**Background**

We supply end effectors to makers of service and humanoid robots, who bolt them to their own arms. They ask for a right hand the size of a person's, with four fingers and a thumb, for tools and goods made for people. We expect 500 a year.

**Goals**

- 20 driven axes, each moved on its own, four to a digit.
- Each finger joint bends at least 80° and each finger spreads 15° either way. The thumb swings through at least 100° round the palm.
- Grasp 3 kg with the fingertips. Carry 8 kg by a handle hooked in the fingers.
- Press with 10 N at any fingertip.
- Joint speed 300°/s without load.
- A fingertip returns to its place within 0.3 mm.
- The grip stays closed when the arm's stop button cuts the supply.
- Each fingertip feels where and how hard it touches. The palm feels touch at 250 points or more.
- Gripping faces are soft and can be renewed in the field, as can a failed drive.

**Constraints**

- At most 225 mm long with its mount, 100 mm across the palm (thumb aside), and 750 g.
- Everything sits beyond the wrist; the arm has no room for drives.
- The arm's adapter has a bore for a nominal 33 mm, 10.5 mm deep, with a flat 14.5 mm from the axis at the back; the play is on its side. Five radial M4 screws stand 5 mm from the hand's end: two toward the back and three toward the palm, each 45° from the next in its group of three, the two at 45° to either side of the flat.
- Supply is 24 V, 12 A at the most, and 60 W averaged over a second, through an XT30 (2+2) plug. The bus is CAN FD or RS485.
- Dry indoor use at 25 °C, one grasp every 4 s. Surfaces stay under 50 °C.
- It survives a 25 N knock on an outstretched fingertip.
- No wire shows, and nothing pinches at the thumb's root.
- Works cost about €7,000.

**Design reasoning**

**Where twenty drives can go**

The arm has no room for drives, so tendons pulled from a forearm are out. Linkages that couple two joints to one motor are out too, since every axis must move alone. That leaves a drive at each joint, and the finger becomes a packing problem.

A straight finger measures 37.5 + 25 + 18.5 = 81 mm from the knuckle to the middle of the fingertip's pad. Ten newtons there ask 0.81 N m of the knuckle, 0.44 N m of the middle joint and 0.19 N m of the end joint. A 25 N knock is 2.0 N m at the knuckle.

I put two drives in the first link, back to back, one in the middle link and none in the fingertip, which keeps that free for sensing. The knuckle's motor ends 21.1 mm from its joint and the middle joint's 15.5 mm from its own. Together that is 36.6 of the 37.5 mm. Two of the long motors would need 42.2 mm, so only the knuckles and the thumb's base get them.

A drive is 14 mm wide. Walls of 1.4 mm and pads of 0.7 mm make a finger 18.2 mm wide, and four at a pitch of 21 mm fit the palm.

**Holding on when the power goes**

A planetary drive that can be pushed back would drop the load at the stop button, or need a brake for which there is no length. It would also burn current to hold: 0.51² A² × 5.9 ohm = 1.5 W in a knuckle's winding. A worm turns the drive through the right angle that I need anyway, and at rest friction can lock it.

The worm has one start, module 0.4 and a lead angle of 5.7°, on a throated 20-tooth wheel. Its thrust collar rubs at a mean radius of 1.5 mm against the thread's 2 mm. The pair therefore locks down to a friction of 0.1005 / (1.064 + 0.75) = 0.055. Greased steel is usually above that, but not by much.

The price is efficiency. I count on 0.36 for worm and bushes and 0.94 for the shaft's bushes, so a joint gets 20 × 0.36 × 0.94 = 6.8 times the gearmotor's torque. The long gearmotor's 0.133 N m peak gives 0.9 N m. The short one gives 0.54 N m at a middle joint. Spread and thumb swing take a length between the two, for 0.67 N m. No catalogue holds such a 12 mm gearmotor, so a motor maker builds it to order.

Worm and wheel are 16MnCr5, case-hardened and lapped as a pair. A bronze wheel would be kinder to the worm, but teeth of this size must take the knock.

**A shaft that survives a knock**

The wheel's pitch radius is 4.02 mm, so 2.0 N m puts 500 N on its teeth, about 250 N on each bearing. On a spread axis the lever is 98 mm, and a slanting blow adds tilt: about 450 N at the most. A ball bearing of this size bears some 200 N at rest. Flanged phosphor-bronze bushes do it: 450 N on 4 × 2.2 mm is 51 MPa, where about 120 is allowed at rest. They are cheaper as well.

The fork of the next link is pressed over a key on the shaft, 0.02 mm tight, and a ring magnet on the same shaft is read by the joint's board. So no play lies between the measured angle and the link. The shaft is stainless 303, which doesn't short the magnet.

**One drive, twenty times**

The cost aim settles this. Housing, worm, wheel, shaft and bushes are the same at all axes, so 500 hands make 10,000 of each, and the gearmotor comes in three lengths. Ring finger, little finger and thumb have their lowest drive facing the other way. I accept a reversed knuckle rather than a second shaft.

The housing is milled from 7075. As a casting it would still need every bore cut, and a wall of only 0.7 mm parts the greased wheel from the board. The links are milled 7075 too. At 2,000 a year or fewer of each, dies wouldn't pay, and the key slots need gauging to 0.012 mm. The thumb's first link is turned first, since its bellows wants a round seat.

**Palm, thumb and skin**

One milled 7075 frame carries the four spread drives in a stepped beam, on a plate 2.5 mm thick with two ribs, 3 wide and 4 high. With the hand level and the 8 kg handle at the middle joints, 80 N acts up to 146 mm from the hand's end. The plate sees 80 × 127 = 10,200 N mm where it leaves the foot. The section's modulus is 59 mm³, so that is 172 MPa, where 7075-T6 yields at about 500. Fatigue at the plate's sharp corner with the foot has yet to be worked out.

The thumb swings about an axis along the hand, then bends at its base, middle and end, with the outer two axes rolled 30° so that its pad meets the fingers. Its knuckle is a cardan ring only 13 mm between axes, because it has to swing inside a silicone bellows that closes the root. Overlapping hard shells would leave a gap that opens and shuts on a finger. The bellows has five rolls with pleats between them, and a 0.6 mm wall.

The palm pad is silicone, buttoned to a ribbed PC-ABS carrier over a bought 300-point tactile film. Above the carrier's edge it is a loose 1.4 mm apron, which folds under a closing finger. The back is TPE moulded over a PC-ABS liner, with a free rim that gives way when fingers stretch back. Slits at both sides let the outer fingers spread.

For the fingertips, a pressure film would have to follow a doubly curved face. I put a 3.9 mm camera and a ring of lamps behind a window and a soft gel instead, and read the gel's markers.

**Getting current past four hinges**

Motors with six-core tails and drivers in the palm would send 18 cores through a finger's root. With a driver on each joint's board, a flat cable of five loose leaves does it. At each hinge but the thumb's first two, which it passes in a slack bow, it rolls in a loop of 1.6 mm radius. The copper, 9 µm thick in the middle of its leaf, strains by up to 0.0045 / 1.52 = 0.3% in the inner leaf, close to what it lasts under.

**Assembly and repair**

Drives are built and gauged on the bench, slid into their links and held by four M1.6 screws. Forks are pressed on in a vice jig and secured with a screw at each end. The power board goes on the frame first, then the fingers, the thumb's base, the wrist, the front with its bellows, the thumb's outer links, the main board and the back. A drive is the spare part. Changing one costs the pads or cuff that hide its screws.

**Check against the brief**

- 20 axes: met. Bending: met, 90° or more from straight at every finger joint. Spread: met, at least 20° each way. Thumb swing: met, 122°. The controller must keep neighbours apart.
- 10 N at a tip: to be tested. At its peak the knuckle gives 0.9 / 0.081 = 11 N, the middle joint 12 N, but the finger's weight takes up to 0.04 N m, and the efficiency is an estimate. If a sample falls short, the knuckle needs a stronger gearmotor. Continuously it is about 7 N, after which the worm has to hold. On the thumb's rolled pad, base and swing need 0.73 and 0.49 N m of 0.9 and 0.67.
- 3 kg grasp: to be tested. Shared evenly, it is 5.9 N a tip. With the hand on its side and the digits straight, 5.9 N × 98 mm is 0.58 N m. A finger's own weight makes that 0.62 at its spread axis. Bellows and own weight make it 0.67 at the thumb's swing, which is the whole peak. The controller therefore bends the digits before it lifts 3 kg in that position: the thumb's base by at least 45° from straight, and a finger's knuckle and middle joint by at least 30° each. That shortens the levers to 73 and 71 mm, and leaves 0.52 N m at the thumb's swing and 0.46 at a spread axis. Thumb and fingertips then stand some 50 mm apart at the most, so a wider load of 3 kg has to be lifted with the hand level, a limit to put to the buyer. Held by friction, even at a coefficient of 1, 3 kg needs 29.4 / 2 = 15 N from the thumb, whose middle joint gives 0.54 / 0.043 = 13 N with the tip straight. A bent posture or stronger thumb drives must be worked out.
- 8 kg carry: to be tested. Shared evenly, with the handle at the middle joints, it is 19.6 N × 37.5 mm = 0.74 N m a knuckle. That is within the 0.9 peak but above the 0.57 it gives continuously, so the worm has to hold it. A handle further out loads it more.
- 300°/s: just missed. 1,000 rpm / 20 holds for a bare gearmotor, and the greased worm slows it. It needs a faster winding, with its torque reckoned anew.
- 0.3 mm return: to be tested. Bush play alone lets a straight tip rock some 0.3 mm to either side, so each joint has to settle the same way every time.
- Grip without supply: missed. Vibration could let the worm creep and drop the 8 kg, so before release the drives need a second hold that doesn't rest on the worm's friction. Its kind, its torque and the length that it takes have to be worked out. The model that follows has none and no length for one, so its links must grow, and the levers in this list with them.
- Touch: palm met, 300 points. Fingertips to be tested.
- Renewable faces: to be tested on the digits, where bonded pads must be cut off and new ones primed and glued, and on the palm, whose pad comes off only with the back and the main board removed and the bellows' cuff cut free. Renewable drives: to be tested in the field; a change needs the vice jig, a spare whose key is gauged to the fork, and a new calibration.
- Length 200 of 225 mm, palm 87 of 100 mm: met as drawn. Mass: not shown. 630 g is a budget; the bronze bushes may add some 20 g, the second hold more. The pieces have to be summed against 750 g.
- Adapter, plug and bus: met, with a 33 mm spigot 10.5 mm long, flat at 14.5 mm, five M4 at 5 mm, XT30 (2+2), CAN FD and RS485. 60 W: to be tested; the controller slows loaded joints, and short strokes reach 115 W (4.8 A).
- Surface under 50 °C: to be tested, about 38 °C expected.
- 25 N knock: to be tested. There is no clutch, so teeth and bushes take it all. The teeth's stress at a spread axis, under 2.45 N m, has to be worked out first.
- Hidden wires and closed thumb root: met. The finger hinges are unsealed, which dry indoor use allows.
- Cost: not costed; that has to be done before release. The common drive, the plain bushes and milling without dies serve it.

Fingers can't be opened by hand without power, so a person caught in the grip when the stop button is pressed stays caught. That is a miss. Before release the hand needs a way to open the fingers without power, which must free the second hold as well as the worm. How a helper reaches and frees each digit's drives from outside has to be worked out together with that hold. The model that follows doesn't have it.

Two more things stay open. Steel slides on steel in the worm, and the cable bends near its limit. Both need a life test before the lot is ordered, as does a sample of the gearmotor. The buyer has to name the number of grasps. If they fail, the worm pair needs another material, the cable a wider loop.

design.py (build123d, millimetres) builds the pieces and their assembly, and ends with product, the parts list, where each made piece names the folder of its shop programs. Its other words: bodies: what moves as one, the first standing still; joins: how the copies of a body hold; joints: a tree, each at 0 in the pose drawn; couples: gears, screws, belts and cables; cables: drawn only; order: each copy with the way it comes from, and how far; show: about six seconds of the product at work; stands: false if it is held, hung or bolted down; mounted: what a wall, door or bench holds; slings: cloth or cord fast to two bodies; part_of: the larger machine; limbs: a latch, tab or flap that bends as part of its piece; yearly: how many are made in a year; spec: the ratings, loads, sizes and flows of such a product; drives: what moves each axis; tools: tool points with their payload; tolerances: datums, sizes and fits that matter, by piece. Part 1 of 3:

FILE: design.py
"""Twenty-axis dexterous robot hand, right.

One drive serves every axis: a brushless gearmotor turns a worm, the worm a hardened wheel on a hexagon of the
joint's shaft, and a key on that shaft carries the fork of the next link. Drives and links are drawn about their joint: x along the
axis, z toward the fingertip, -y toward the palm side. The pieces of the palm are drawn where they stand.
"""
import functools
import itertools
import math

from build123d import *


FAR = 60

# ---- Skeleton
FIRST, MIDDLE = 37.5, 25  # from joint to joint
KNUCKLE = 17  # from the spread axis to the knuckle axis
THUMB_KNUCKLE, THUMB_FIRST = 13, 42  # from the swing axis to the base axis, and on to the middle joint
FINGER_Y, FINGER_LEAN = 1.5, 2.5
FINGERS = {  # x and z of the spread axis, the side that it spreads to, the angle at which it stands, its range
    "index": (30.5, 84.8, 1, 3, (-20, 40)),
    "middle": (9.5, 91.6, 1, -0.5, (-25, 30)),
    "ring": (-11.4, 89.1, -1, 4.5, (-25, 30)),
    "little": (-32.5, 75.3, -1, 6, (-20, 40)),
}
SWING_AT = (15.9, -3.2, 39)  # the thumb's swing axis
SWING, SWING_RANGE, SWING_SIDE = 36, (-32, 90), -1  # from straight ahead toward the thumb's side
THUMB_RISE, THUMB_ROLL, THUMB_BEND = 31.5, 30, -1
FLEX_RANGE, MIDDLE_RANGE, BASE_RANGE = (-20, 90), (-20, 105), (-15, 75)

# ---- Screws
M16, M2, M3, M4 = 1.6, 2, 3, 4
M16_FREE, M2_FREE, M3_FREE = 1.8, 2.2, 3.4
M16_HEAD, M2_HEAD = 2.8, 4.5  # countersunk, 90 degrees
M2_CORE, SPOT_FACE = 1.6, 4.2

# ---- Drive
MODULE, TEETH, PRESSURE_ANGLE, WORM_PITCH_D = 0.4, 20, 20, 4
BACKLASH, END_PLAY = 0.025, 0.01  # the thrust bush is screwed in to set the end play
HELIX = math.degrees(math.asin(MODULE / WORM_PITCH_D))
LEAD = round(math.pi * MODULE / math.cos(math.radians(HELIX)), 3)
WORM_D, WORM_ROOT_D, WHEEL_PITCH_D = WORM_PITCH_D + 2 * MODULE, WORM_PITCH_D - 2.5 * MODULE, TEETH * LEAD / math.pi
WORM_Y, HOB_R = round((WORM_PITCH_D + WHEEL_PITCH_D) / 2, 2), WORM_D / 2 + MODULE / 4
WHEEL_D, WHEEL_W, THROAT_R, HUB_D = 8.85, 3, 1.7, 6.8
HEX_AF, HEX_FROM, HEX_LEAD_IN = 4.1, -0.5, 0.25  # the wheel is centred on a ground land, stops on that land's end, and from there on is pressed on a hexagon
WORM_TIP, THREAD_TOP, THREAD_FOOT, THRUST_TOP, WORM_FOOT, STUB_END = 3.6, 1.9, -1.8, -2.7, -3.3, -7.5
TIP_BORE, FOOT_BORE, RUNNING, THRUST_D, STUB_FLATS = 2.9, 2, 0.03, 4, 1.3
WORM_BORE, WORM_FLOOR, BUSH_D, BUSH_FLANGE, BUSH_FLANGE_T, BUSH_MOUTH = 5, 2.9, 3.8, 4.5, 0.4, 2
THRUST_THREAD, THRUST_PITCH, THRUST_TAPPED, THRUST_FOOT, THRUST_SLOT = 5.5, 0.5, -2.5, -5.5, (1.5, 0.4)  # M5.5 x 0.5, whose core is the worm's bore
MOTOR_D, MOTOR_Y, MOTOR_FACE = 12, 2.6, -6.5
LONG_BACK, MOTOR_BACK, SHORT_BACK = -21.1, -18.3, -15.5  # the gearmotors of knuckles and thumb base; of spread and swing; of middle and end joints
BOSS_D, BOSS_Y, BOSS_TOP, SLEEVE_D, SLEEVE_L = 7.2, 4.9, -5.6, 3.2, 2.6  # the gearmotor's front, which clocks it, and its hollow output
MOTOR_ROOM_D, MOTOR_GAP = 12.3, 0.2  # in each socket, under the ledge that the plug stands on
BEARING_D, BEARING_W, FLANGE_D, FLANGE_T, BORE_LEAD_IN = 9, 2.5, 10.2, 0.6, 0.15  # the shaft's two bronze bushes; no ball bearing of this size bears a knock
BEARING_BORE, KEY_BEARING_BORE, JOURNAL_PLAY = 4, 5, 0.02  # on the magnet's side and on the key's; reamed H7, on journals ground to f6
BEARING_X, PRESS, LEAD_IN = 2.5, 0.01, 0.3
FIT = 0.03  # a side, where a plug slides in or glue lies
BEARING_SEAT, BUSH_SEAT = BEARING_D + FIT, BUSH_D + FIT  # the bushes are bonded
JOURNAL_D, LAND_D = BEARING_BORE - JOURNAL_PLAY, KEY_BEARING_BORE - JOURNAL_PLAY
WHEEL_BORE = LAND_D - PRESS
MAGNET_D, MAGNET_T, MAGNET_X = 8, 0.8, 1.55
SHOULDER_D, SHAFT_THREAD, SHAFT_PLAY = 6, 5.4, 0.04
KEY_D, KEY_W, KEY_STRAIGHT, KEY_NOSE, KEY_BEVEL = 9.2, 5.2, 2.8, 3.2, 0.6
KEY_PRESS = 0.02  # the fork's slot is so much narrower than the key; shafts are gauged and paired with their forks for 0.01 to 0.03
PLUG_W, PLUG_FRONT, PLUG_END, PLUG_R = 14, -5, -15.8, 2
PLUG_SCREW_X, PLUG_SCREW_Y, PLUG_SCREW_Z, PLUG_SCREW_L = 8.15, -2, (-11.2, -14.4), 3  # two screws a side, which take the drive's torque as a couple
TONGUE_TOP, TONGUE_BACK_R = 4, 9.5
SHOULDER = [(12, -5.6), (0.5, -5.6, 5), (-12, -7.9)]  # on each side of the tongue: y and z
BOARD_T, BOARD_SEAT, BOARD_TOP, SENSOR_Z = 0.8, -4.6, -1.9, -4.6  # the board lies in a groove as wide as the tongue
WINDOWS = [(7.4, -1, MOTOR_FACE), (7.4, -3.75, -3.7)]  # room for the board's chips: width, back and top; a wall of 0.7 shuts it off from the greased wheel
FLEX_SOCKET, FLEX_SOCKET_Z = (5.1, 2, 0.6), -4.3  # Hirose BM23, 16 contacts

# ---- Hinges
TONGUE_W, TONGUE_R, FORK_GAP, FORK_R = 8.8, 5.4, 10.2, 5
FORK_BACK, FORK_CORNER, FORK_SLOPE = 9.6, 2, 38
BEVEL_X, BEVEL_SLOPE, CHEEK_BEVEL = 7.6, 12, 0.6  # round the cheeks; on a link it runs out toward the back
LIP_Y, LIP_FOOT, LIP_TOP, LIP_PLAY, LIP_GAP = 5.85, 0.6, 0.95, 0.15, 0.45  # the hood's lip, which the next link passes over
ROOM_Y, ROOM_ROOF, THUMB_ROOM_W = 5.1, 4.2, (19, 11.8)  # the room for that lip; under the thumb's rounder back it draws in toward its roof
KEY_X, KEY_R, KEY_FLOOR, FLARE = 7, 0.8, 4.65, 0.5  # the slot that takes the shaft's key, and the other cheek's lead-in
GUARD_T, GUARD_END, GUARD_WRAP = 0.6, -10.2, 78
GUARD_FOOT = [(2.7, GUARD_END, 3), (TONGUE_W / 2, -8.4, 1)]  # follows the rim of the first link's scoop
STRIP_W, STRIP_H, STRIP_END, STRIP_CORNER, STRIP_WALL = 7.2, 0.8, -7.2, 2.8, 0.5
LEAF_T, LEAVES, CABLE_WAY, GUARD_GROOVE = 0.04, 5, 4.4, 0.25  # the flat cable
CABLE_T = LEAVES * LEAF_T
NOSE_WRAP, LOOP_R = 104, 1.6  # how far the cable lies round the tongue's nose, and its rolling loops
SPREAD_SPARE = 70  # a spread joint's cable is cut long enough for this angle, which keeps its loop away from the corner in the knuckle
CAP_D, CAP_T, CAP_PLAY = 6, 0.65, 0.1

# ---- Links
HALF_W, BACK_Y, BACK_R, SEAM_Y = 9.1, 11.1, 6.9, 4.2
CORE_X, CORE_FRONT, KEEL, FLANK_R, KEEL_R = 8.4, -8.5, 30, 4, 8  # under the pads, two flanks slope to a round keel
PAD_T, PAD_CROWN, MIDDLE_CROWN, PAD_SLOPE = 0.7, 0.6, 0.15, 0.6
CHANNEL_W, CHANNEL_SIDE, CHANNEL_FLAT, CHANNEL_Y, CHANNEL_R, WEB_SLOT_Y = 12, -5.3, 5.8, -7.1, 1.6, -1  # room for board, guard and cable
MIDDLE_ROOF = 7.3  # the middle link's back rim is hollowed from within, and is too thin to carry a shallow bevel outside as well
CHANNEL_FOOT, GUARD_WAY = 10.1, (FORK_GAP, -6.5, 0)  # in the middle link the channel ends above the throat, and a narrower way leads on, which takes the guard when the joint is closed
LOOP_WAY, LOOP_WAY_R = (6, -5, 7.1), 0.6  # in the middle link's roof, room for the cable's loop: width, front and back, and its rounded edge
KNUCKLE_WAY, KNUCKLE_WAY_R, SPREAD_WAY_ROOF = (4.8, -0.8, 6.4), 0.4, 9.4  # the same in the knuckle's web, and under that a channel as wide for the spread joint's loop
# Edges as seen from the side: (y, z) or (y, z, corner radius), from the joint
HOOD = [(12, -1.9), (0.5, -5.6, 5)]
MIDDLE_SCOOP = [*HOOD, (-5, -6.1, 2.3), (-10, -15.6)]
END_SCOOP = [*HOOD, (-5.3, -5.6, 2.3), (-12, -13.6)]
KNUCKLE_SCOOP = [(-10, 13.6), (-4.6, 5.4, 2.3), (5.4, 5.4, 4.7), (5.4, -0.4, 1), (12, -0.4)]
THUMB_SCOOP = [*HOOD, (-6.8, -5.6, 2.3), (-14, -13.4)]
MIDDLE_THROAT = [(-12, 13.5), (-4.3, 6.4, 2.1)]
TIP_THROAT = [(-12, 11.2), (-FORK_R, 7.6, 2.1)]
FIRST_PAD_END, MIDDLE_PAD_END = (7, 13.4, 33), (7.2, 10.2, 17)  # from the joint to a pad's end on the flanks and at the point of its V, and the V's slope
VEE_R, MIDDLE_PAD_FOOT = 6, [(-12, 12.4), (-7.3, 10.1, 5), (-3.5, 6.4, 3), (-4.1, -3.8, 3.7), (SEAM_Y, -3.8, 3.7)]
THUMB_D, THUMB_Y, THUMB_FOOT, THUMB_FOOT_D, THUMB_TAPER = 21.6, 0.6, 9, 20.2, (23, 26)
GRIP_SLOT, GRIP_Z = (6, 1.6), 11.3  # in the thumb link's wall; the flat cable is threaded through and potted there
THUMB_BACK_R, BARREL = 8.4, [(-6, -0.5), (14, 0.55), (34, -0.5)]  # the thumb's back is rounder; along its middle link: height, and how far the back swells
THUMB_SEAM = [(SEAM_Y, 3.5), (5.5, 6.5, 2.1), (5.5, MIDDLE - MIDDLE_PAD_END[0], 2.1), (0, MIDDLE - MIDDLE_PAD_END[0])]  # its pad reaches further round than a finger's
CHEEK_R, WEB_LOW, WEB_HIGH, TAB_TOP_W = 4.7, 7.5, 10, 7.6
RING_NECK, RING_SHOULDER, RING_TOP, RING_ROOF, RING_FLOOR, RING_BEVEL = (6.1, 5.6), 6.8, 8.2, 8.4, 6.5, 1  # the thumb's knuckle
PLATE_R, PLATE_FOOT, PLATE_BEVEL = 4, 6.6, 40  # the knuckle's side plates

# ---- Fingertip
TIP_ROWS = [  # height, half width, palm side, back, widest line, fullness of the back
    (-6, 8.3, -8.9, 11, 1, 3.4), (-2, 9, -9.2, 11.2, 1, 3.4), (2, 9.15, -9.4, 11.2, 0.8, 3.3), (6, 9.1, -9.6, 10.9, 0.5, 3),
    (10, 9.1, -9.7, 10.1, 0.5, 2.7), (14, 9, -9.6, 9.2, 0.5, 2.5), (18, 8.8, -9.1, 8.3, 0.5, 2.4), (21.5, 8.3, -7.6, 7.5, 0.9, 2.3),
    (24, 7.6, -5.2, 6.9, 2, 2.3), (25.8, 6.7, -1.7, 6.4, 3.1, 2.3), (27, 5.7, 1.8, 6.1, 4.1, 2.3), (28.3, 4, 3.5, 5.7, 4.6, 2.2), (29.1, 1.4, 4.4, 5.3, 4.85, 2),
]
TIP_FULL = 2.15  # of the palm side
GEL_FOOT, GEL_Y, GEL_CORNER = 10.8, 1.5, 3
NAIL_ROWS = [  # the thumb's tip, whose nail flares out behind the gel
    (-6, 8.3, -8.4, 11, 1, 2.6), (-2, 9, -8.4, 11.2, 1, 2.6), (2, 9.15, -8.4, 11.2, 0.8, 2.6), (6, 9.1, -8.4, 11.05, 0.8, 2.5), (11, 9.05, -8.3, 10.8, 1.2, 2.3), (16, 8.95, -7.4, 10.2, 2.4, 2.15),
    (21, 8.7, -5, 9.5, 3.1, 2.1), (25, 8.1, -1.5, 8.8, 3.5, 2.1), (28, 7, 1.5, 8.3, 4.6, 2.1), (30.5, 5.2, 4, 7.9, 5.8, 2.1), (31.9, 3.2, 5.5, 7.65, 6.6, 2.1), (32.5, 1.3, 6.4, 7.5, 6.9, 2),
]
THUMB_GEL_ROWS = [
    (6, 9.1, -8.4, 11, 0.8, 3), (11, 9.05, -8.3, 10.9, 1.2, 2.7), (16, 8.7, -7.7, 10, 2.8, 2.5), (20, 8.1, -6.9, 9, 3.3, 2.4), (23.5, 7.1, -5.4, 8, 3.4, 2.3),
    (26, 5.9, -3.3, 7.3, 3.8, 2.2), (27.9, 4.1, -0.3, 6.8, 4.7, 2.1), (28.9, 2.2, 2.5, 6.3, 5.2, 2), (29.2, 0.9, 4.2, 5.9, 5.3, 2),
]
THUMB_SEAT, NAIL_FACE = 3.3, [(25.5, 5), (8.5, 35.3)]  # where the thumb's gel lies; the height and radius at which that face bends back, and y and z of its end
TIP_ROOF, TIP_STEP, TIP_STEP_Y = 7.3, 5.8, 8
EYE_Z, THUMB_EYE_Z, PANE_D, PANE_T, DIFFUSER_T, LAMP_ROOM, LAMP_D, CAMERA_D, CAMERA_L = 18.5, 17.8, 13, 1, 0.5, 0.8, 11.8, 3.9, 4
EYE_FLOOR, DIFFUSER_BORE, TAIL_ROOM_D, TAIL_FLOOR, LAMP_SOCKET = 6.8, 5, 9.6, 5.8, -3.9
TIP_WAY, TIP_WAY_SHORT, TIP_LOOP_Y, TIP_LOOP_ROOF, SERVICE_FOLD = (7, 1.9, 6.1), 2.2, -0.5, 10.2, 5  # the cable's way to the lamp board, and the length that lies folded in it

# ---- Palm
PALM_ROWS = [  # height, left, right, palm side, back, fullness of the palm side and of the back
    (10, -24.2, 24, -16.9, 20.4, 2.5, 2.5), (20, -29.4, 28.2, -17.5, 22.2, 2.6, 2.5), (30, -34.2, 33, -17.2, 23.8, 2.8, 2.5),
    (40, -38, 36.8, -16.6, 24.4, 3.1, 2.5), (50, -40.9, 39.5, -15.9, 24.3, 3.4, 2.5), (60, -42.9, 41.1, -15.2, 23.9, 3.7, 2.6),
    (70, -44.1, 41.9, -14.5, 23.4, 4, 2.7), (80, -44.6, 42.1, -13.7, 22.5, 4.3, 3), (90, -44.6, 42, -12.7, 20.3, 4.6, 3.6),
    (100, -44.3, 41.7, -11.3, 17.4, 4.8, 4.5), (110, -43.8, 41.3, -9.9, 15.3, 5, 5.2), (120, -43.2, 40.8, -8.5, 14.3, 5, 5.5),
]
PALM_MID, SKIN_T, CARRIER_T, SEAM, COVER_GAP = 2.5, 1.4, 1.2, 0.1, 0.35
PAD_FLAT = -8.5  # the pad's inner face
APRON_ROOT = [(-FAR, 78.5), (-19, 78.5, 6), (-13, 92.5, 6), (0, 95.5, 30), (20, 92.6, 40), (33, 87.5, 10), (FAR, 87.5)]  # above this line the pad is a loose skin, which folds forward under a closing finger
PALM_EDGE = [(-48, 89.6), (-37.6, 92.9), (-27.7, 97), (-17.8, 101.5), (-9, 103.7), (0, 104.3), (9.3, 103.5), (19.2, 101.3), (29, 97.9), (38, 95.6), (46, 95.2)]
COVER_EDGE = [(-46, 91), (-42.5, 99), (-37, 105.4), (-26.4, 110.4), (-12, 113.2), (5, 114.4), (22, 113), (32, 110), (38, 104), (43.5, 93)]
RIM_BLEND, RIM_SPAN = (1.8, 0.6), (-41, 38.5)  # along the upper edges of pad and cover: width and depth, and from where to where in x
PART_Y, GAITER_Y = 3.2, 7  # the seam between palm side and back
WINGS = {  # behind each slit the back cover's edge sweeps up, as seen from the side
    -1: [(0, 90.4), (8.3, 90.4, 3), (11.4, 94, 4), (11.4, 125)], 1: [(0, 95.3), (8.3, 95.3, 3), (11.4, 100, 6), (11.4, 125)],
}
SLIT_W, SLITS = 1.1, {-1: 82.5, 1: 87.8}  # where each slit ends
GAITER_EDGE = [(46, 72.4), (36, 73.6), (24, 75), (10, 72.6), (0, 64.5), (-4.6, 52), (-5, 38), (-3, 27), (0.4, 13)]
GAITER_PART = [(PART_Y, 71), (GAITER_Y, 61), (GAITER_Y, 30), (PART_Y + 1, 12)]
RIDGE_R, RIDGE_DEPTH = 2.4, 0.42
RIDGE_INNER = [(-8.3, 23), (-8.8, 38), (-7.8, 53), (-2.4, 66.5), (7, 75), (20, 78.8), (35, 78.2)]
RIDGE_OUTER = [(-33.5, 41), (-35.4, 50), (-35.5, 60), (-34, 69), (-31.4, 77), (-27.8, 83), (-24, 87)]
RIDGE_MIDDLE = [(-21.5, 30), (-20.6, 44), (-19, 58), (-14.4, 71), (-5.6, 82.4), (7, 89), (24, 92.4)]
RIDGES = 9
FLUTES, FLUTE_R, FLUTE_DEPTH = [(-15, -23), (-1, -1), (14, 21)], 30, 0.45  # x at the inset and at the rim
INSET = [(-18, 31.5, 8), (18, 31.5, 8), (20, 52, 120), (17, 81, 7), (-17, 81, 7), (-20, 52, 120)]
INSET_FLOOR, INSET_SINK, INSET_BEVEL, INSET_LIP, INSET_DRAFT = 20.2, 0.7, 2.8, 1, 1.5
ROLLS, ROLL_H, VALLEY_W, BELLOWS_T, NECK, CUFF_T = 5, 2.1, 1.1, 0.6, 27, 0.6
PLEAT_DEPTHS = [2.4, 2, 1.7, 1.5, 1.3, 0.9, 0.3, 0, 0.1, 0.5, 1.2, 2.3, 3.7, 4.7, 5.4, 5.9, 6, 5.6, 4.6, 3.9, 3.8, 3.6, 3.2, 2.8]  # the valleys go on inward as pleats; from the inner side round by the wrist
PLEAT_SHARES, PLEAT_FOOT_W, PLEAT_FLANK = (0.85, 1.1, 1, 0.45), 0.9, 0.9  # each valley's part of that depth, from the palm on; a pleat's width at its round floor
ROLL_SHAPE = [(0, 0), (0.17, 0.66), (0.5, 1), (0.83, 0.66), (1, 0)]  # parts of a roll's width and height
SWELL_SHAPE = [(0, 0), (0.15, 0.66), (0.42, 1), (0.74, 0.72), (1, 0.42)]  # the last roll runs out into the cuff
CUFF_FLARE = [(29, 0.35), (32, 0.08), (36, 0), (THUMB_FIRST, 0)]  # height on the thumb link, and how far the cuff swells there
CUFF_RIM = [(12, -2.1), (6.2, -2.1), (1.4, -5.6, 5), *THUMB_SCOOP[2:]]  # from the side, and from the middle joint
GROOVE_Z, GROOVE_W, GROOVE_DEPTH = 28, 2, 0.5  # on the thumb link, for the bead that locates the bonded cuff
BELLOWS_Z, BELLOWS_HALF, SAGS = 47.3, 24, [(4.4, 95), (1.2, 320)]  # its root on the palm; how hollow it is toward the index finger and toward the wrist, and where those lie round the thumb
SKIRT_ROOM, SKIRT_T = [(-2.6, 28.5, 9), (FAR, 28.5), (FAR, 59), (-2.6, 59, 9)], 1  # where the thumb swings the skirt is only a skin

# ---- Inside the palm
FRAME_FRONT, FRAME_BACK, FRAME_T = FINGER_Y - CORE_X, FINGER_Y + CORE_X, 2.5
SOCKET_MOUTH, SOCKET_FLOOR, BEAM_FOOT, BEAM_SIDE = 8.6, 1.5, 64, 4.4
FOOT_Z, FOOT_T, FOOT_HALF = 13, 6, 15
PLATE_EDGE = [(28, 30, 6), (32, 40, 20), (34.9, 50, 20), (34.9, BEAM_FOOT + 2), (-29, BEAM_FOOT + 2), (-29, 29, 6)]
RIBS, RIB_W, RIB_H = [[(-7.7, 15.6), (-24.4, 42), (-24.4, 65)], [(7.7, 15.6), (3.3, 26), (3.3, 56), (0, 66)]], 3, 4  # on the plate's back, from the foot to the beam
WRIST_SCREWS = [(x, y) for x in (-8.2, 8.2) for y in (-4, 4)]
COVER_POSTS, POST_D, MAIN_Y, MAIN_T = [(-9, 68), (9, 68), (-5, 38)], 5, 15.9, 1
PILOT_D, PILOT_H, PILOT_HOLE = 3.1, 1.8, 3.2  # on those posts, for the main board and the liner
MAIN_BOARD = (40, 48, 55)  # width, height, height of its middle
CARRIER_POSTS, CARRIER_BOSS_D, CARRIER_BOSS_Y, INSERT_D, INSERT_L = [(-15, 68), (18, 68), (-18.3, 24.6)], 5.4, -2.9, 3, 3
POWER_BOARD, POWER_AT, POWER_Y, POWER_T = (27, 27), (-14.5, 41), 4.9, 1.6
POWER_POSTS = [(POWER_AT[0] + s * 10.5, POWER_AT[1] + s * 10.5) for s in (-1, 1)]
BRACKET_SIDES, EAR_Z, EAR_Y, EAR_W, EAR_T = (-11, 8.4), 11.4, 2.8, 6, 1.8
HEADER_AT, HEADER_WAY = (-14.5, 46.5), (8.6, 15)  # the pin header from power board to main board, and its window in the frame
SUPPLY_SOCKET, SUPPLY_MOUTH, SUPPLY_BODY = (-8.8, 33), 4.2, (12, 7.6, 2)  # four-way Pico-Lock on the power board, for the wrist socket's leads
SUPPLY_PLUG, SUPPLY_PLUG_OUT, SUPPLY_PITCH, SUPPLY_BARB = (10, 6.4, 1.5), 1.4, 2, 0.35
FRAME_WAYS = [(-15, 59, 10, 4.2), (14, 60, 10, 4.2)]  # cable slots: x, z, length, width
THUMB_BOW = [((20, -10, 61), (-1, 1, 0)), ((15.5, -6.5, 55.5), (0, 0, -1)), ((11.5, -2.5, 49), (-1, 2, 0)), ((11, 2, 55.5), (0, 0, 1))]  # the slack in the thumb's cable: place and heading
ARRAY_WAY = [(-19, 58, 0.9), (-11, 58, 0.9), (-11, 60, 0.9), (-19, 60, 0.9)]  # for the array's tail
MAIN_SOCKET, SOCKET_INSET = (10.5, 2.1, 0.8), 2.8  # Hirose BM24, 40 signal and 2 power contacts
FLEX_SOCKETS = {  # where each flat cable passes the main board's edge, and the way from there to its socket
    "index": (20, 58, (-1, 0, 0)), "middle": (8, 79, (0, 0, -1)), "ring": (-8, 79, (0, 0, -1)), "little": (-20, 58, (1, 0, 0)), "thumb": (20, 44, (-1, 0, 0)), "array": (-20, 44, (1, 0, 0)),
}
CARRIER_WALLS = {-1: 75, 1: 76}  # how high they reach on each side
CARRIER_LIFT, CARRIER_LEAN = 0.4, 5  # their lower rim: its gap over the collar, and its least slope
CARRIER_RIM, LAP_FOOT, LAP_T, LAP_L = PALM_MID - 1.5, 23, 0.6, 2  # along the little finger's edge the back cover laps over a tongue of the pad, and holds it to the liner
GRID_IN, GRID_OUT, GRID_FOOT, GRID_TOP, GRID_W, GRID_H, GRID_R = -4.5, -17.5, FOOT_Z + FOOT_T + 1, 56.8, 1, 4, 0.3  # ribs on the carrier's back take the grip to the frame's foot and beam
LONG_RIBS = [(GRID_IN, GRID_FOOT, BEAM_FOOT - 1), (-13, GRID_FOOT, GRID_TOP), (GRID_OUT, 27, GRID_TOP)]  # x, and from where to where in z
CROSS_RIBS = [(-29, 35), (GRID_OUT, 47), (-20.2, GRID_TOP)]  # x and z of the outer end; the middle one stops short of the power board's capacitor
SEAT, SEAT_SLOPE = (12, 2), 50  # low lands, with which the carrier lies on foot and beam
FOOT_SEATS, BEAM_SEATS = [(x, 18.8) for x in (-8.8, 8.8)], [(-25, GRID_TOP), (-26, 65), (-7, BEAM_FOOT + 0.4), (-14, 76), (8, 81), (25, 74.5)]
LINER_EDGE, LINER_SET_BACK = [(35, 77, 3), (30, 96, 8), (0, 101, 40), (-20, 97, 10), (-31, 87, 8), (-35, CARRIER_WALLS[-1], 3)], 0.6
THUMB_WAY = [(-1.5, 26, 9), (50, 26), (50, 68.5), (32, 68.5, 3), (26, 63, 3), (-1.5, 63, 12)]
ARRAY, ARRAY_T = [(-27, 33, 4), (-8, 33, 3), (-8, 78, 8), (30, 78, 3), (30, 86, 3), (-12.5, 89, 3), (-17.5, 77, 6), (-33, 77, 5), (-33, 56, 10)], 0.6
FLANGE_EDGE, FLANGE_Y = [(FAR, 34), (25.3, 35, 2), (27.3, 45), (29, 52), (30, 62, 2), (FAR, 62)], 5.9  # inside the bellows' outer flank
STUD_D, STUD_HOLE, STUD_HEAD, STUD_TAIL, STUD_ROOM = 2.4, 2.5, 3.8, 3.4, 4.2  # moulded on the soft skin, and pulled through carrier or frame by their tails
PAD_STUDS = [(-9, 25), (-24, 30.5), (-30, 44), (-30.5, 52), (-9, 40), (-8.5, 54), (-3, 69), (-22.3, 73.5), (-1, 92), (20.5, 89)]
SKIRT_STUDS, FLANGE_STUDS = [(-0.7, 27.3), (7, 22), (17, 22), (1, 61.6), (11, 67.5)], [(28.3, 38), (30.3, 45), (32, 52), (33, 59)]
STUD_POCKETS = [PAD_STUDS[6], SKIRT_STUDS[-1]]  # these two stand before the frame's beam

# ---- Wrist
SPIGOT_D, SPIGOT_L, SPIGOT_BORE, SPIGOT_PILOT, SPIGOT_LID = 33, 10.5, 25, 1, 3
SPIGOT_HOLES, SPIGOT_HOLE_Z = (45, 135, 225, 270, 315), 5  # M4, for the arm's adapter
NOTCH_PAIRS, NOTCH_APART, NOTCH_W, NOTCH_H = 6, 12, 1.6, 2.4
SPIGOT_FLAT = 14.5  # at the back, so that the hand goes into the adapter one way only
COLLAR_ROWS = [(SPIGOT_L, 25.5, -17.7, 21.2), (21, 30.4, -18.8, 23.2)]  # height, half width, palm side, back
COLLAR_FULL, COLLAR_LOW, COLLAR_HIGH, COLLAR_CHAMFER, COLLAR_WALL, COLLAR_FLOOR = 2.5, 16.8, 21.2, 1.1, 3.2, 13.8
WAVE_Y, WAVE_TOP, WAVE_FOOT = 3.5, 6, 14
PLUG_SOCKET, SOCKET_Z, SOCKET_FLANGE = (5.4, 13.4), (7.5, 19), 0.8  # XT30 (2+2)


# ---------------------------------------------------------------- sketches and bodies that several pieces share
def turn(angle):
    return math.cos(math.radians(angle)), math.sin(math.radians(angle))


def outline(points, plane=Plane.XY):
    """A polygon; a third number rounds that corner."""
    with BuildSketch() as sketch:
        Polygon(*[p[:2] for p in points], align=None)
        for u, v, radius in (p for p in points if len(p) > 2):
            fillet(sketch.vertices().sort_by_distance((u, v, 0))[0], radius)
    return plane * sketch.sketch


def tangent(point, radius, sense):
    """Where a line from the point touches a circle about the origin, anticlockwise (1) or clockwise (-1) from it."""
    angle = math.atan2(point[1], point[0]) + sense * math.acos(radius / math.hypot(*point[:2]))
    return radius * math.cos(angle), radius * math.sin(angle)


def raised(points, by):
    return [(p[0], p[1] + by, *p[2:]) for p in points]


def arch(points, closing, plane=Plane.XZ):
    """A face bounded by a spline through the points and straight lines through the closing ones."""
    with BuildSketch() as sketch:
        with BuildLine():
            Spline(*points)
            Polyline(points[-1], *closing, points[0])
        make_face()
    return plane * sketch.sketch


def oval(z, x0, x1, y0, y1, mid, front, back, angle):
    """A point of a section that is widest at mid; front and back say how full it is (2 is an ellipse)."""
    c, s = turn(angle)
    full, depth = (back, y1 - mid) if s > 0 else (front, mid - y0)
    r = (abs(c) ** full + abs(s) ** full) ** (-1 / full)
    return Vector((x0 + x1) / 2 + (x1 - x0) / 2 * r * c, mid + depth * r * s, z)


def ring(points):
    return Wire([Edge.make_spline(points, periodic=True, parameters=list(range(len(points) + 1)))])


def plug_section(play=0.0, plane=Plane.XY):
    """The body of a drive, and with play the socket that takes it."""
    half = PLUG_W / 2 + play
    with BuildSketch() as sketch:
        with BuildLine():
            FilletPolyline((half, MOTOR_Y), (half, PLUG_FRONT - play), (-half, PLUG_FRONT - play), (-half, MOTOR_Y), radius=PLUG_R if not play else CHANNEL_R)
            ThreePointArc((-half, MOTOR_Y), (0, MOTOR_Y + half), (half, MOTOR_Y))
        make_face()
    return plane * sketch.sketch


def mirrored(right):
    return [*right, *[(-p[0], *p[1:]) for p in reversed(right) if p[0]]]


def channel_section(back, plane=Plane.XY):
    return outline(mirrored([(CHANNEL_FLAT / 2, CHANNEL_Y, FLANK_R), (CHANNEL_W / 2, CHANNEL_SIDE, CHANNEL_R), (CHANNEL_W / 2, back, CHANNEL_R)]), plane)


def keel(more=0.0, crown=0.0):
    """The right half of a sleeve's palm side; with more and crown, of the pad on it."""
    (c, s), half, radius = turn(KEEL), CORE_X + more, KEEL_R + more
    point = CORE_FRONT - more - crown - radius * (1 / c - 1)
    return [(0, point, radius), (half, point + half * s / c, FLANK_R + more)]


def link_section(plane, radius=BACK_R, swell=0.0):
    """A sleeve: the full width at the back, and set in under the pad."""
    with BuildSketch() as sketch:
        add(outline(mirrored([(HALF_W, 0), (HALF_W, BACK_Y + swell, radius - 0.1)])))
        split(bisect_by=across(0, 0, SEAM_Y))
        add(outline(mirrored([*keel(), (CORE_X, SEAM_Y)])))
    return plane * sketch.sketch


def way_section(width, front, back, radius, plane):
    return outline([(x * width / 2, y, radius) for x, y in ((-1, front), (1, front), (1, back), (-1, back))], plane)


def fork_side(throat, top, slope=FORK_SLOPE):
    """A forked link from the side: round cheeks, the throat toward the palm, a slope up to the back."""
    (c, s), back = turn(slope - 90), top[0][0]
    with BuildSketch() as sketch:
        add(outline([*throat, tangent(throat[-1], FORK_R, 1), (FORK_R * c, FORK_R * s), (back, (FORK_R - back * c) / s), *top]))
        Circle(FORK_R)
    return Plane.YZ * sketch.sketch


def bevel_line(throat):
    return fork_side(throat, [(16, FAR), (throat[0][0], FAR)], BEVEL_SLOPE)


def bevelled(section, x, width):
    """A section in the side plane, drawn out both ways and bevelled from x on."""
    with BuildPart() as body:
        loft([Pos(at, 0, 0) * offset(section, -inset, mode=Mode.PRIVATE) for at, inset in ((-x - width, width), (-x, 0), (x, 0), (x + width, width))], ruled=True)
    return body.part


def fork_section(back, plane):
    half = FORK_GAP / 2
    return outline([(-half, -FAR), (half, -FAR), (half, back, FORK_CORNER), (-half, back, FORK_CORNER)], plane)


def key_slot(shaft=Location(), reach=FORK_R):
    """In one cheek the slot that is pressed on the shaft's key, and on the other a lead-in."""
    gap, half = FORK_GAP / 2, (KEY_W - KEY_PRESS) / 2
    with BuildPart() as cuts:
        extrude(outline([(0, half), (-KEY_X, half, KEY_R), (-KEY_X, -half, KEY_R), (0, -half)], level(KEY_FLOOR)), amount=KEY_FLOOR + reach + 1, dir=(0, 0, -1))
        extrude(outline([(0, FLARE - reach), (gap, FLARE - reach), (gap + 2 * FLARE, -FLARE - reach), (0, -FLARE - reach)], Plane.XZ), amount=reach, both=True)
    return shaft * cuts.part


def sides(x, y, z):
    """The two outer faces of a cheek or wall, for screws along the joint's axis."""
    return [Location(Plane((s * x, y, z), x_dir=(0, 0, 1), z_dir=(s, 0, 0))) for s in (1, -1)]


def plug_screws(drive=Location()):
    return [drive * at for z in PLUG_SCREW_Z for at in sides(PLUG_SCREW_X, PLUG_SCREW_Y, z)]


@functools.cache
def sunk_hole(free, head, depth, above):
    """A countersunk hole under z = 0, cleared above it."""
    with BuildPart() as hole:
        revolve(outline([(0, -depth), (free / 2, -depth), (free / 2, (free - head) / 2), (head / 2, 0), (head / 2, above), (0, above)], Plane.XZ), Axis.Z)
    return hole.part


def plug_screw_holes(drive=Location()):
    return [at * sunk_hole(M16_FREE, M16_HEAD, 2, 0.4) for at in plug_screws(drive)]


def shaft_screw_holes(shaft=Location()):
    return [shaft * at * sunk_hole(M2_FREE, M2_HEAD, CORE_X - FORK_GAP / 2, 0.01) for at in sides(CORE_X, 0, 0)]


def level(z, drive=Location()):
    return Plane(drive * Pos(0, 0, z))


def across(x, z, y):
    """A plane at depth y whose normal points to the back of the hand."""
    return Plane((x, y, z), x_dir=(1, 0, 0), z_dir=(0, 1, 0))


BASE_DRIVE = Rot(0, 180, 0)  # the first link's lower drive points its tongue at the knuckle
TOP_DRIVE = {False: Pos(0, 0, FIRST), True: Pos(0, 0, THUMB_FIRST) * Rot(0, 0, THUMB_ROLL)}
END_DRIVE = Pos(0, 0, MIDDLE)
SPREAD_DRIVES = {name: Pos(x, FINGER_Y, z) * Rot(0, 0, 90 * side) for name, (x, z, side, *_) in FINGERS.items()}
SWING_DRIVE = Location(Plane(SWING_AT, x_dir=(0, 0, 1), z_dir=(0, -1, 0)))
THUMB_LINK = SWING_DRIVE * Rot(SWING, 0, 0) * Rot(0, 0, 90) * Pos(0, 0, THUMB_KNUCKLE) * Rot(THUMB_RISE, 0, 0)


# ---------------------------------------------------------------- drive
def make_gear_housing():
    """The tongue of a joint with its bearing bore and worm bore, and under it the plug that holds the gearmotor."""
    back = math.sqrt(TONGUE_BACK_R**2 - TONGUE_TOP**2)
    with BuildPart() as housing:
        with BuildSketch(Plane.YZ):
            add(outline([(0, PLUG_END), (12, PLUG_END), (12, TONGUE_BACK_R * -0.3), (TONGUE_BACK_R, 0), (0, 0)]))
            add(outline([(PLUG_FRONT, PLUG_END), (0, PLUG_END), (0, 0), (-TONGUE_R, 0), (-TONGUE_R, BOARD_TOP), (PLUG_FRONT, BOARD_TOP)]))
            with BuildLine():
                Polyline((TONGUE_BACK_R, 0), (0, 0), (0, TONGUE_TOP), (back, TONGUE_TOP))
                RadiusArc((back, TONGUE_TOP), (TONGUE_BACK_R, 0), TONGUE_BACK_R)
            make_face()
            Circle(TONGUE_R)
            add(outline([(PLUG_FRONT, PLUG_END), (PLUG_FRONT, BOARD_TOP), (-FAR, BOARD_TOP), (-FAR, PLUG_END)]), mode=Mode.SUBTRACT)
        extrude(amount=PLUG_W / 2 + 1, both=True)
        with BuildSketch(level(PLUG_END)):
            add(plug_section())
            with Locations((0, PLUG_FRONT)):
                Rectangle(TONGUE_W, 4)
        extrude(amount=FAR, mode=Mode.INTERSECT)
        chamfer(housing.edges().group_by(Axis.Z)[0], LEAD_IN)
        for side in (1, -1):
            shoulder = outline([(12, 12), *SHOULDER, (-12, 12)], Plane.YZ.offset(side * TONGUE_W / 2))
            extrude(shoulder, amount=5, dir=(side, 0, 0), mode=Mode.SUBTRACT)
        extrude(outline([(BOARD_SEAT, -FAR), (BOARD_SEAT, BOARD_TOP), (-FAR, BOARD_TOP), (-FAR, -FAR)], Plane.YZ), amount=TONGUE_W / 2, both=True, mode=Mode.SUBTRACT)
        with Locations(*sides(TONGUE_W / 2, 0, 0)):
            CounterSinkHole(BEARING_SEAT / 2, BEARING_SEAT / 2 + LEAD_IN, TONGUE_W, 90)
        for y, d, top in ((MOTOR_Y, MOTOR_D + 0.1, MOTOR_FACE + FIT), (BOSS_Y, BOSS_D + 2 * FIT, BOSS_TOP + FIT), (WORM_Y, THRUST_THREAD, THRUST_TAPPED),
                          (WORM_Y, WORM_BORE, WORM_FLOOR), (WORM_Y, BUSH_SEAT, FAR)):
            with BuildSketch(level(PLUG_END)):
                with Locations((0, y)):
                    Circle(d / 2)
            extrude(amount=top - PLUG_END, mode=Mode.SUBTRACT)
        for width, y, top in WINDOWS:
            extrude(way_section(width, -9, y, 1.3, level(PLUG_END)), amount=top + FIT - PLUG_END, dir=(0, 0, 1), mode=Mode.SUBTRACT)
        with Locations(*[at for z in PLUG_SCREW_Z for at in sides(PLUG_W / 2, PLUG_SCREW_Y, z)]):
            Hole(M16 / 2, PLUG_W / 2)
    return housing.part


def groove_width(r):
    return LEAD / 2 + 2 * (r - WORM_PITCH_D / 2) * math.tan(math.radians(PRESSURE_ANGLE))


def throat_depth(z):
    """How far the hob reaches toward the wheel's axis, at z from the wheel's middle."""
    return math.sqrt(HOB_R**2 - z**2)

def tooth_gap():
    """What a hob of the worm's form sweeps out between two teeth as it rolls on the wheel; flanks cut so touch the worm along a line."""
    def flank(z, r, side):
        angles = []
        for k in range(41):
            x = r + (WORM_Y - throat_depth(z) - r) * k / 40
            thread = LEAD * math.atan2(z, WORM_Y - x) / math.tau + side * (LEAD - groove_width(math.hypot(z, WORM_Y - x)) + BACKLASH) / 2
            angles += [side * (math.atan2(y, x) - 2 * (y - thread) / WHEEL_PITCH_D) for way in (1, -1) for y in [way * math.sqrt(max(r * r - x * x, 0))]]
        return Vector(r * math.cos(max(angles)), side * r * math.sin(max(angles)), z)

    def section(z):
        root, top = WORM_Y - throat_depth(z), WHEEL_D / 2 + 0.1
        low, high = ([flank(z, root + (top - root) * part, side) for part in (0, 0.12, 0.3, 0.5, 0.75, 1)] for side in (-1, 1))
        return Wire([Edge.make_spline(low), Edge.make_line(low[-1], high[-1]), Edge.make_spline(high[::-1]), Edge.make_line(high[0], low[0])])

    return Solid.make_loft([section((WHEEL_W / 2 + 0.05) * k / 3) for k in range(-3, 4)])


def hexagon(flats, z):
    with BuildSketch() as sketch:
        RegularPolygon(flats / 2, 6, major_radius=False)
    return level(z) * sketch.sketch


def make_worm_wheel():
    """Throated, along z, with a tooth on the x axis; its hub bears on the key bush."""
    bore, rim, half = WHEEL_BORE / 2, WHEEL_D / 2, WHEEL_W / 2
    gap = Rot(0, 0, 180 / TEETH) * tooth_gap()
    with BuildPart() as wheel:
        with BuildSketch(Plane.XZ):
            add(outline([(0, HEX_FROM), (bore, HEX_FROM), (bore, 0.2 - BEARING_X), (bore + 0.2, -BEARING_X), (HUB_D / 2, -BEARING_X), (HUB_D / 2, -half), (rim, -half), (rim, half), (0, half)]))
            with Locations((WORM_Y, 0)):
                Circle(THROAT_R, mode=Mode.SUBTRACT)
        revolve(axis=Axis.Z)
        extrude(hexagon(HEX_AF, HEX_FROM), amount=half - HEX_FROM, mode=Mode.SUBTRACT)
        with PolarLocations(0, TEETH):
            add(gap, mode=Mode.SUBTRACT)
    return wheel.part


KEY_END, SHAFT_END = SHAFT_PLAY - KEY_X, FORK_GAP / 2 - SHAFT_PLAY
LAND_START, LAND_END = -BEARING_X - BEARING_W - RUNNING, HEX_FROM  # the key bush lies between shoulder and hub, and locates the shaft both ways


def key_outline():
    """Two long flats, which draw in at the end that enters the fork."""
    return mirrored([(KEY_W / 2, -KEY_D / 2 - 1), (KEY_W / 2, KEY_STRAIGHT), (KEY_NOSE / 2, KEY_D / 2 + 1)])


def make_wheel_shaft():
    """The joint's shaft, along z. It is not magnetic, so that it doesn't short the angle magnet; its head is the key that carries the fork."""
    journal, land, head, seat, step = JOURNAL_D / 2, LAND_D / 2, KEY_D / 2, LAND_START, WHEEL_W / 2
    with BuildPart() as shaft:
        revolve(outline([(0, KEY_END), (head - KEY_BEVEL, KEY_END), (head, KEY_END + KEY_BEVEL), (head, -FORK_GAP / 2), (SHOULDER_D / 2, -FORK_GAP / 2), (SHOULDER_D / 2, seat), (land, seat),
                         (land, LAND_END - 0.2), (land - 0.1, LAND_END), (0, LAND_END)], Plane.XZ), Axis.Z)
        extrude(hexagon(HEX_AF + PRESS, LAND_END), amount=step - LAND_END)
        revolve(outline([(journal, step), (land, step), (land, step - HEX_LEAD_IN)], Plane.XZ), Axis.Z, mode=Mode.SUBTRACT)
        revolve(outline([(0, step), (journal, step), (journal, SHAFT_END - LEAD_IN), (journal - LEAD_IN, SHAFT_END), (0, SHAFT_END)], Plane.XZ), Axis.Z)
        key = outline(key_outline())
        loft([level(KEY_END) * offset(key, -KEY_BEVEL, kind=Kind.INTERSECTION, mode=Mode.PRIVATE), level(KEY_END + KEY_BEVEL) * key, level(SHAFT_END) * key], ruled=True, mode=Mode.INTERSECT)
        Hole(M2_CORE / 2)
        with Locations(Pos(0, 0, SHAFT_END), Pos(0, 0, KEY_END) * Rot(180, 0, 0)):
            Hole(M2 / 2, SHAFT_THREAD)
    return shaft.part


def worm_profile():
    """From the stub to the tip: foot journal, thrust collar, relief, thread and tip journal."""
    foot, tip, crest, bevel = (FOOT_BORE - RUNNING) / 2, (TIP_BORE - RUNNING) / 2, WORM_D / 2, WORM_D / 2 - (TIP_BORE - RUNNING) / 2
    return [(foot - LEAD_IN, STUB_END), (foot, STUB_END + LEAD_IN), (foot, WORM_FOOT), (THRUST_D / 2, WORM_FOOT), (THRUST_D / 2, THRUST_TOP), (tip, THRUST_TOP), (tip, THREAD_FOOT),
            (crest, THREAD_FOOT + bevel / 2), (crest, THREAD_TOP - bevel / 2), (tip, THREAD_TOP), (tip, WORM_TIP - 0.1), (tip - 0.1, WORM_TIP)]


def make_worm():
    """Single start, right hand, in one with its journals; its groove faces the wheel at z = 0."""
    low, high = WORM_ROOT_D / 2, WORM_D / 2 + 0.1
    section = outline([(low, -groove_width(low) / 2), (high, -groove_width(high) / 2), (high, groove_width(high) / 2), (low, groove_width(low) / 2)], Plane.XZ)
    one_turn = Pos(0, 0, LEAD / 4) * Solid.sweep(section.face(), Wire([Edge.make_helix(LEAD, LEAD, WORM_PITCH_D / 2)]), is_frenet=True)
    with BuildPart() as worm:
        revolve(outline([(0, STUB_END), *worm_profile(), (0, WORM_TIP)], Plane.XZ), Axis.Z)
        for k in range(-2, 2):
            add(Pos(0, 0, k * LEAD) * one_turn, mode=Mode.SUBTRACT)
        with BuildSketch(level(STUB_END)):
            with GridLocations(STUB_FLATS + 1, 0, 2, 1):
                Rectangle(1, FOOT_BORE)
        extrude(amount=BOSS_TOP - STUB_END, mode=Mode.SUBTRACT)
    return worm.part


def gearmotor_case(back):
    with BuildPart() as motor:
        with BuildSketch(level(back)):
            with Locations((0, MOTOR_Y)):
                Circle(MOTOR_D / 2)
        extrude(amount=MOTOR_FACE - back)
        chamfer(motor.edges().filter_by(GeomType.CIRCLE), LEAD_IN)
        with BuildSketch(level(MOTOR_FACE - 1)):
            with Locations((0, BOSS_Y)):
                Circle(BOSS_D / 2)
        extrude(amount=BOSS_TOP - MOTOR_FACE + 1)
        chamfer(motor.edges().sort_by(Axis.Z)[-1], LEAD_IN)
        with Locations((0, WORM_Y, BOSS_TOP)):
            Hole(SLEEVE_D / 2 + FIT, SLEEVE_L + 0.2)
    return motor.part


def make_long_gearmotor():
    return gearmotor_case(LONG_BACK)


def make_gearmotor():
    return gearmotor_case(MOTOR_BACK)


def make_short_gearmotor():
    return gearmotor_case(SHORT_BACK)


def make_gearmotor_shaft():
    """The hollow output; the worm's stub floats in it, so that no thrust reaches the gears."""
    with BuildPart() as sleeve:
        with BuildSketch(level(BOSS_TOP - 0.1)):
            Circle(SLEEVE_D / 2)
        extrude(amount=-SLEEVE_L)
        with BuildSketch(level(BOSS_TOP)):
            Circle(FOOT_BORE / 2 + FIT)
            Rectangle(STUB_FLATS + FIT, SLEEVE_D, mode=Mode.INTERSECT)
        extrude(amount=STUB_END - BOSS_TOP - 0.3, mode=Mode.SUBTRACT)
    return sleeve.part


def washer(bore, outside, thickness):
    with BuildPart() as piece:
        with BuildSketch():
            Circle(outside / 2)
            if bore:
                Circle(bore / 2, mode=Mode.SUBTRACT)
        extrude(amount=thickness)
    return piece.part


def make_worm_bush():
    """A cup for the worm's tip, drawn where it stands; its floor takes the thrust of opening, and its flange passes that to the housing."""
    bore, seat, flange, floor = TIP_BORE / 2, BUSH_D / 2, BUSH_FLANGE / 2, WORM_TIP + END_PLAY
    with BuildPart() as bush:
        revolve(outline([(0, floor), (bore, floor), (bore, BUSH_MOUTH + 0.1), (bore + 0.1, BUSH_MOUTH), (seat, BUSH_MOUTH), (flange, WORM_FLOOR - BUSH_FLANGE_T), (flange, WORM_FLOOR), (seat, WORM_FLOOR),
                         (seat, TONGUE_TOP - LEAD_IN), (seat - LEAD_IN, TONGUE_TOP), (0, TONGUE_TOP)], Plane.XZ), Axis.Z)
    return bush.part


def make_thrust_bush():
    """Round the worm's foot, drawn where it stands; its face takes the thrust of gripping, and its thread passes that to the housing. A forked key turns it by its slot."""
    bore, crest, (width, depth) = FOOT_BORE / 2, THRUST_THREAD / 2, THRUST_SLOT
    with BuildPart() as bush:
        revolve(outline([(bore, THRUST_FOOT), (crest, THRUST_FOOT), (crest, WORM_FOOT - LEAD_IN), (crest - LEAD_IN, WORM_FOOT), (bore, WORM_FOOT)], Plane.XZ), Axis.Z)
        with BuildSketch(level(THRUST_FOOT)):
            Rectangle(2 * THRUST_THREAD, width)
        extrude(amount=depth, mode=Mode.SUBTRACT)
    return bush.part


def make_ring_magnet():
    return washer(BEARING_BORE + 0.05, MAGNET_D, MAGNET_T)


def shaft_bush(bore_d):
    """A plain bearing of the joint's shaft; its inner face lies at z = 0, and its flange on the tongue's side."""
    bore, seat, flange, under = bore_d / 2, BEARING_D / 2, FLANGE_D / 2, BEARING_W - FLANGE_T
    with BuildPart() as bush:
        revolve(outline([(bore, 0), (seat - LEAD_IN, 0), (seat, LEAD_IN), (seat, under), (flange, under), (flange, BEARING_W), (bore, BEARING_W)], Plane.XZ), Axis.Z)
        chamfer(bush.edges().filter_by(GeomType.CIRCLE).group_by(SortBy.RADIUS)[0], BORE_LEAD_IN)
    return bush.part


def make_journal_bush():
    return shaft_bush(BEARING_BORE)


def make_key_bush():
    return shaft_bush(KEY_BEARING_BORE)


JOINT_BOARD, BOARD_MID = (TONGUE_W - 0.1, BOARD_TOP - PLUG_END - 0.1), (BOARD_TOP + PLUG_END) / 2


def make_joint_board():
    with BuildPart() as board:
        with BuildSketch():
            RectangleRounded(*JOINT_BOARD, 0.5)
        extrude(amount=BOARD_T)
    return board.part


def press_socket(length, width, height):
    """A low socket that a flat cable's plug is pressed into from above."""
    with BuildPart() as socket:
        Box(length, width, height, align=(Align.CENTER, Align.CENTER, Align.MIN))
        with BuildSketch(level(height)):
            Rectangle(length - 0.8, width - 0.7)
            Rectangle(length - 2, 0.5, mode=Mode.SUBTRACT)
        extrude(amount=-height / 2, mode=Mode.SUBTRACT)
    return socket.part


def make_flex_socket():
    return press_socket(*FLEX_SOCKET)


def guard_band(inner, outer, end, wrap=GUARD_WRAP):
    """A band up the tongue's palm side and round its nose."""
    bend = lambda r: [(-r * c, r * s) for c, s in map(turn, (0, wrap / 2, wrap))]
    with BuildSketch() as sketch:
        with BuildLine():
            Polyline((-inner, 0), (-inner, end), (-outer, end), (-outer, 0))
            ThreePointArc(*bend(inner))
            ThreePointArc(*bend(outer))
            Line(bend(inner)[-1], bend(outer)[-1])
        make_face()
    return Plane.YZ * sketch.sketch


def make_tongue_guard():
    """Covers the flat cable, and under its raised strip the cable's plug."""
    inner = TONGUE_R + FIT
    outer, half = inner + GUARD_T, TONGUE_W / 2
    plug_foot = FLEX_SOCKET_Z - FLEX_SOCKET[1] / 2 - 0.3
    with BuildPart() as guard:
        extrude(guard_band(inner, outer, GUARD_END), amount=half, both=True)
        extrude(guard_band(inner, outer + GUARD_GROOVE, GUARD_END), amount=CABLE_WAY / 2 + GUARD_T / 2, both=True)  # keeps the wall over the cable's groove
        extrude(outline(mirrored([*GUARD_FOOT, (half, FAR)]), Plane.XZ), amount=FAR, both=True, mode=Mode.INTERSECT)
        strip = lambda up: outline([(x * (STRIP_W / 2 - up), z, *corner) for x, z, *corner in ((-1, STRIP_END + up, STRIP_CORNER - up), (1, STRIP_END + up, STRIP_CORNER - up), (1, 0), (-1, 0))], Plane.XZ.offset(outer + up))
        loft([strip(0), strip(STRIP_H)])
        revolve(outline([(x * (STRIP_W / 2 - up), -outer - up) for x, up in ((-1, 0), (-1, STRIP_H), (1, STRIP_H), (1, 0))]), Axis((0, 0, 0), (-1, 0, 0)), GUARD_WRAP)
        extrude(guard_band(inner - 1, inner + GUARD_GROOVE, GUARD_END - 1, 89), amount=CABLE_WAY / 2, both=True, mode=Mode.SUBTRACT)
        extrude(guard_band(inner - 1, outer + STRIP_H - STRIP_WALL, plug_foot, 89), amount=FLEX_SOCKET[0] / 2 + 0.2, both=True, mode=Mode.SUBTRACT)
    return guard.part


# ---------------------------------------------------------------- links
MOTOR_FLOOR = MOTOR_BACK - MOTOR_GAP


def drive_socket(drive, floor=None):
    """The plug stands on a ledge; under that a longer gearmotor and its tail have room down to the floor, and touch nothing."""
    with BuildPart() as room:
        with BuildSketch(level(PLUG_END)):
            add([plug_section(FIT), channel_section(WEB_SLOT_Y)])
        extrude(amount=FAR)
        if floor:
            with BuildSketch(level(floor)):
                with Locations((0, MOTOR_Y)):
                    Circle(MOTOR_ROOM_D / 2)
                add(channel_section(WEB_SLOT_Y))
            extrude(amount=PLUG_END - floor)
    return drive * room.part


def back_section(radius, inset, z):
    return outline(mirrored([(HALF_W - inset, 0), (HALF_W - inset, BACK_Y - inset, radius - inset)]), level(z))


def lip_band(thumb, play):
    """The set-in band at the back of a sleeve's upper end."""
    with BuildPart() as lip:
        loft([back_section(THUMB_BACK_R if thumb else BACK_R, inset - play, z) for inset, z in ((LIP_FOOT, -7), (LIP_FOOT, -2), (LIP_TOP, 1), (LIP_TOP + 0.5, 3))], ruled=True)
    return lip.part


def hood_lip(thumb):
    c, s = turn(FORK_SLOPE - 90)
    top = FORK_R + LIP_GAP
    with BuildPart() as lip:
        add(lip_band(thumb, 0))
        extrude(outline([(LIP_Y, -6), (12, -6), (12, (top - 12 * c) / s), (LIP_Y, (top - LIP_Y * c) / s)], Plane.YZ), amount=FAR, both=True, mode=Mode.INTERSECT)
    return lip.part


def lip_room(thumb):
    """Under the back rim of a fork: where the lip lies when the joint is stretched back."""
    with BuildPart() as room:
        add(Rot(-FLEX_RANGE[0], 0, 0) * lip_band(thumb, LIP_PLAY))
        extrude(outline([(ROOM_Y, -3), (14, -3), (14, ROOM_ROOF), (ROOM_Y, ROOM_ROOF)], Plane.YZ), amount=FAR, both=True, mode=Mode.INTERSECT)
        if thumb:
            loft([way_section(width, ROOM_Y, 14, KEY_R, level(z)) for width, z in zip(THUMB_ROOM_W, (-3, ROOM_ROOF))], mode=Mode.INTERSECT)
    return room.part


# Where the two shafts stand in a knuckle. The lower one is turned with its drive, by the side that the digit spreads to, so that its magnet faces the sensor.
LOWER_FORKS, UPPER_FORK = {side: Rot(0, 0, 90 * side) for side in (1, -1)}, Pos(0, 0, KNUCKLE) * BASE_DRIVE
THUMB_FORK = Pos(0, 0, THUMB_KNUCKLE) * BASE_DRIVE


def cheek_side(foot):
    with BuildSketch() as sketch:
        add(outline([(-CHEEK_R, foot), (CHEEK_R, foot), (CHEEK_R, KNUCKLE), (-CHEEK_R, KNUCKLE)]))
        with Locations((0, KNUCKLE)):
            Circle(CHEEK_R)
    return Plane.YZ * sketch.sketch


def knuckle_body(side):
    """A cross: the lower fork sits on the spread shaft (along y), the upper one on the knuckle shaft (along x)."""
    width, front, back = KNUCKLE_WAY
    with BuildPart() as knuckle:
        add(bevelled(cheek_side(0), CORE_X - CHEEK_BEVEL, CHEEK_BEVEL))
        split(bisect_by=level(WEB_LOW))
        with BuildPart() as lower:
            with BuildSketch(Plane.XZ):
                add(outline([(-FORK_R, 0), (FORK_R, 0), (TAB_TOP_W / 2, WEB_HIGH), (-TAB_TOP_W / 2, WEB_HIGH)]))
                Circle(FORK_R)
            extrude(amount=CORE_X, both=True)
            chamfer(lower.edges().filter_by(Axis.X).group_by(Axis.Z)[-1], 1.7)
            with BuildSketch(level(-FAR)):
                Rectangle(FAR, FORK_GAP)
            extrude(amount=FAR + WEB_LOW, mode=Mode.SUBTRACT)
        with BuildSketch(level(WEB_HIGH)):
            Rectangle(FORK_GAP, FAR)
        extrude(amount=FAR, mode=Mode.SUBTRACT)
        loft([way_section(width, front, y, KEY_R, level(z)) for y, z in ((FORK_GAP / 2, WEB_LOW), (back, WEB_HIGH))], ruled=True, mode=Mode.SUBTRACT)
        fillet(knuckle.faces().filter_by(Plane.XY).filter_by_position(Axis.Z, WEB_HIGH - FIT, WEB_HIGH + FIT)[0].inner_wires()[0].edges(), KNUCKLE_WAY_R)
        with BuildSketch(level(WEB_LOW)):
            Rectangle(FAR, width)
        extrude(amount=SPREAD_WAY_ROOF - WEB_LOW, mode=Mode.SUBTRACT)
        for shaft, reach in ((LOWER_FORKS[side], FORK_R), (UPPER_FORK, CHEEK_R)):
            add([key_slot(shaft, reach), *shaft_screw_holes(shaft)], mode=Mode.SUBTRACT)
    return knuckle.part


def make_knuckle():
    """For index and middle finger: the lower key slot is in the cheek toward the palm."""
    return knuckle_body(1)


def make_reversed_knuckle():
    """For ring finger and little finger, whose lowest drives face the other way: the lower key slot is in the cheek toward the back."""
    return knuckle_body(-1)
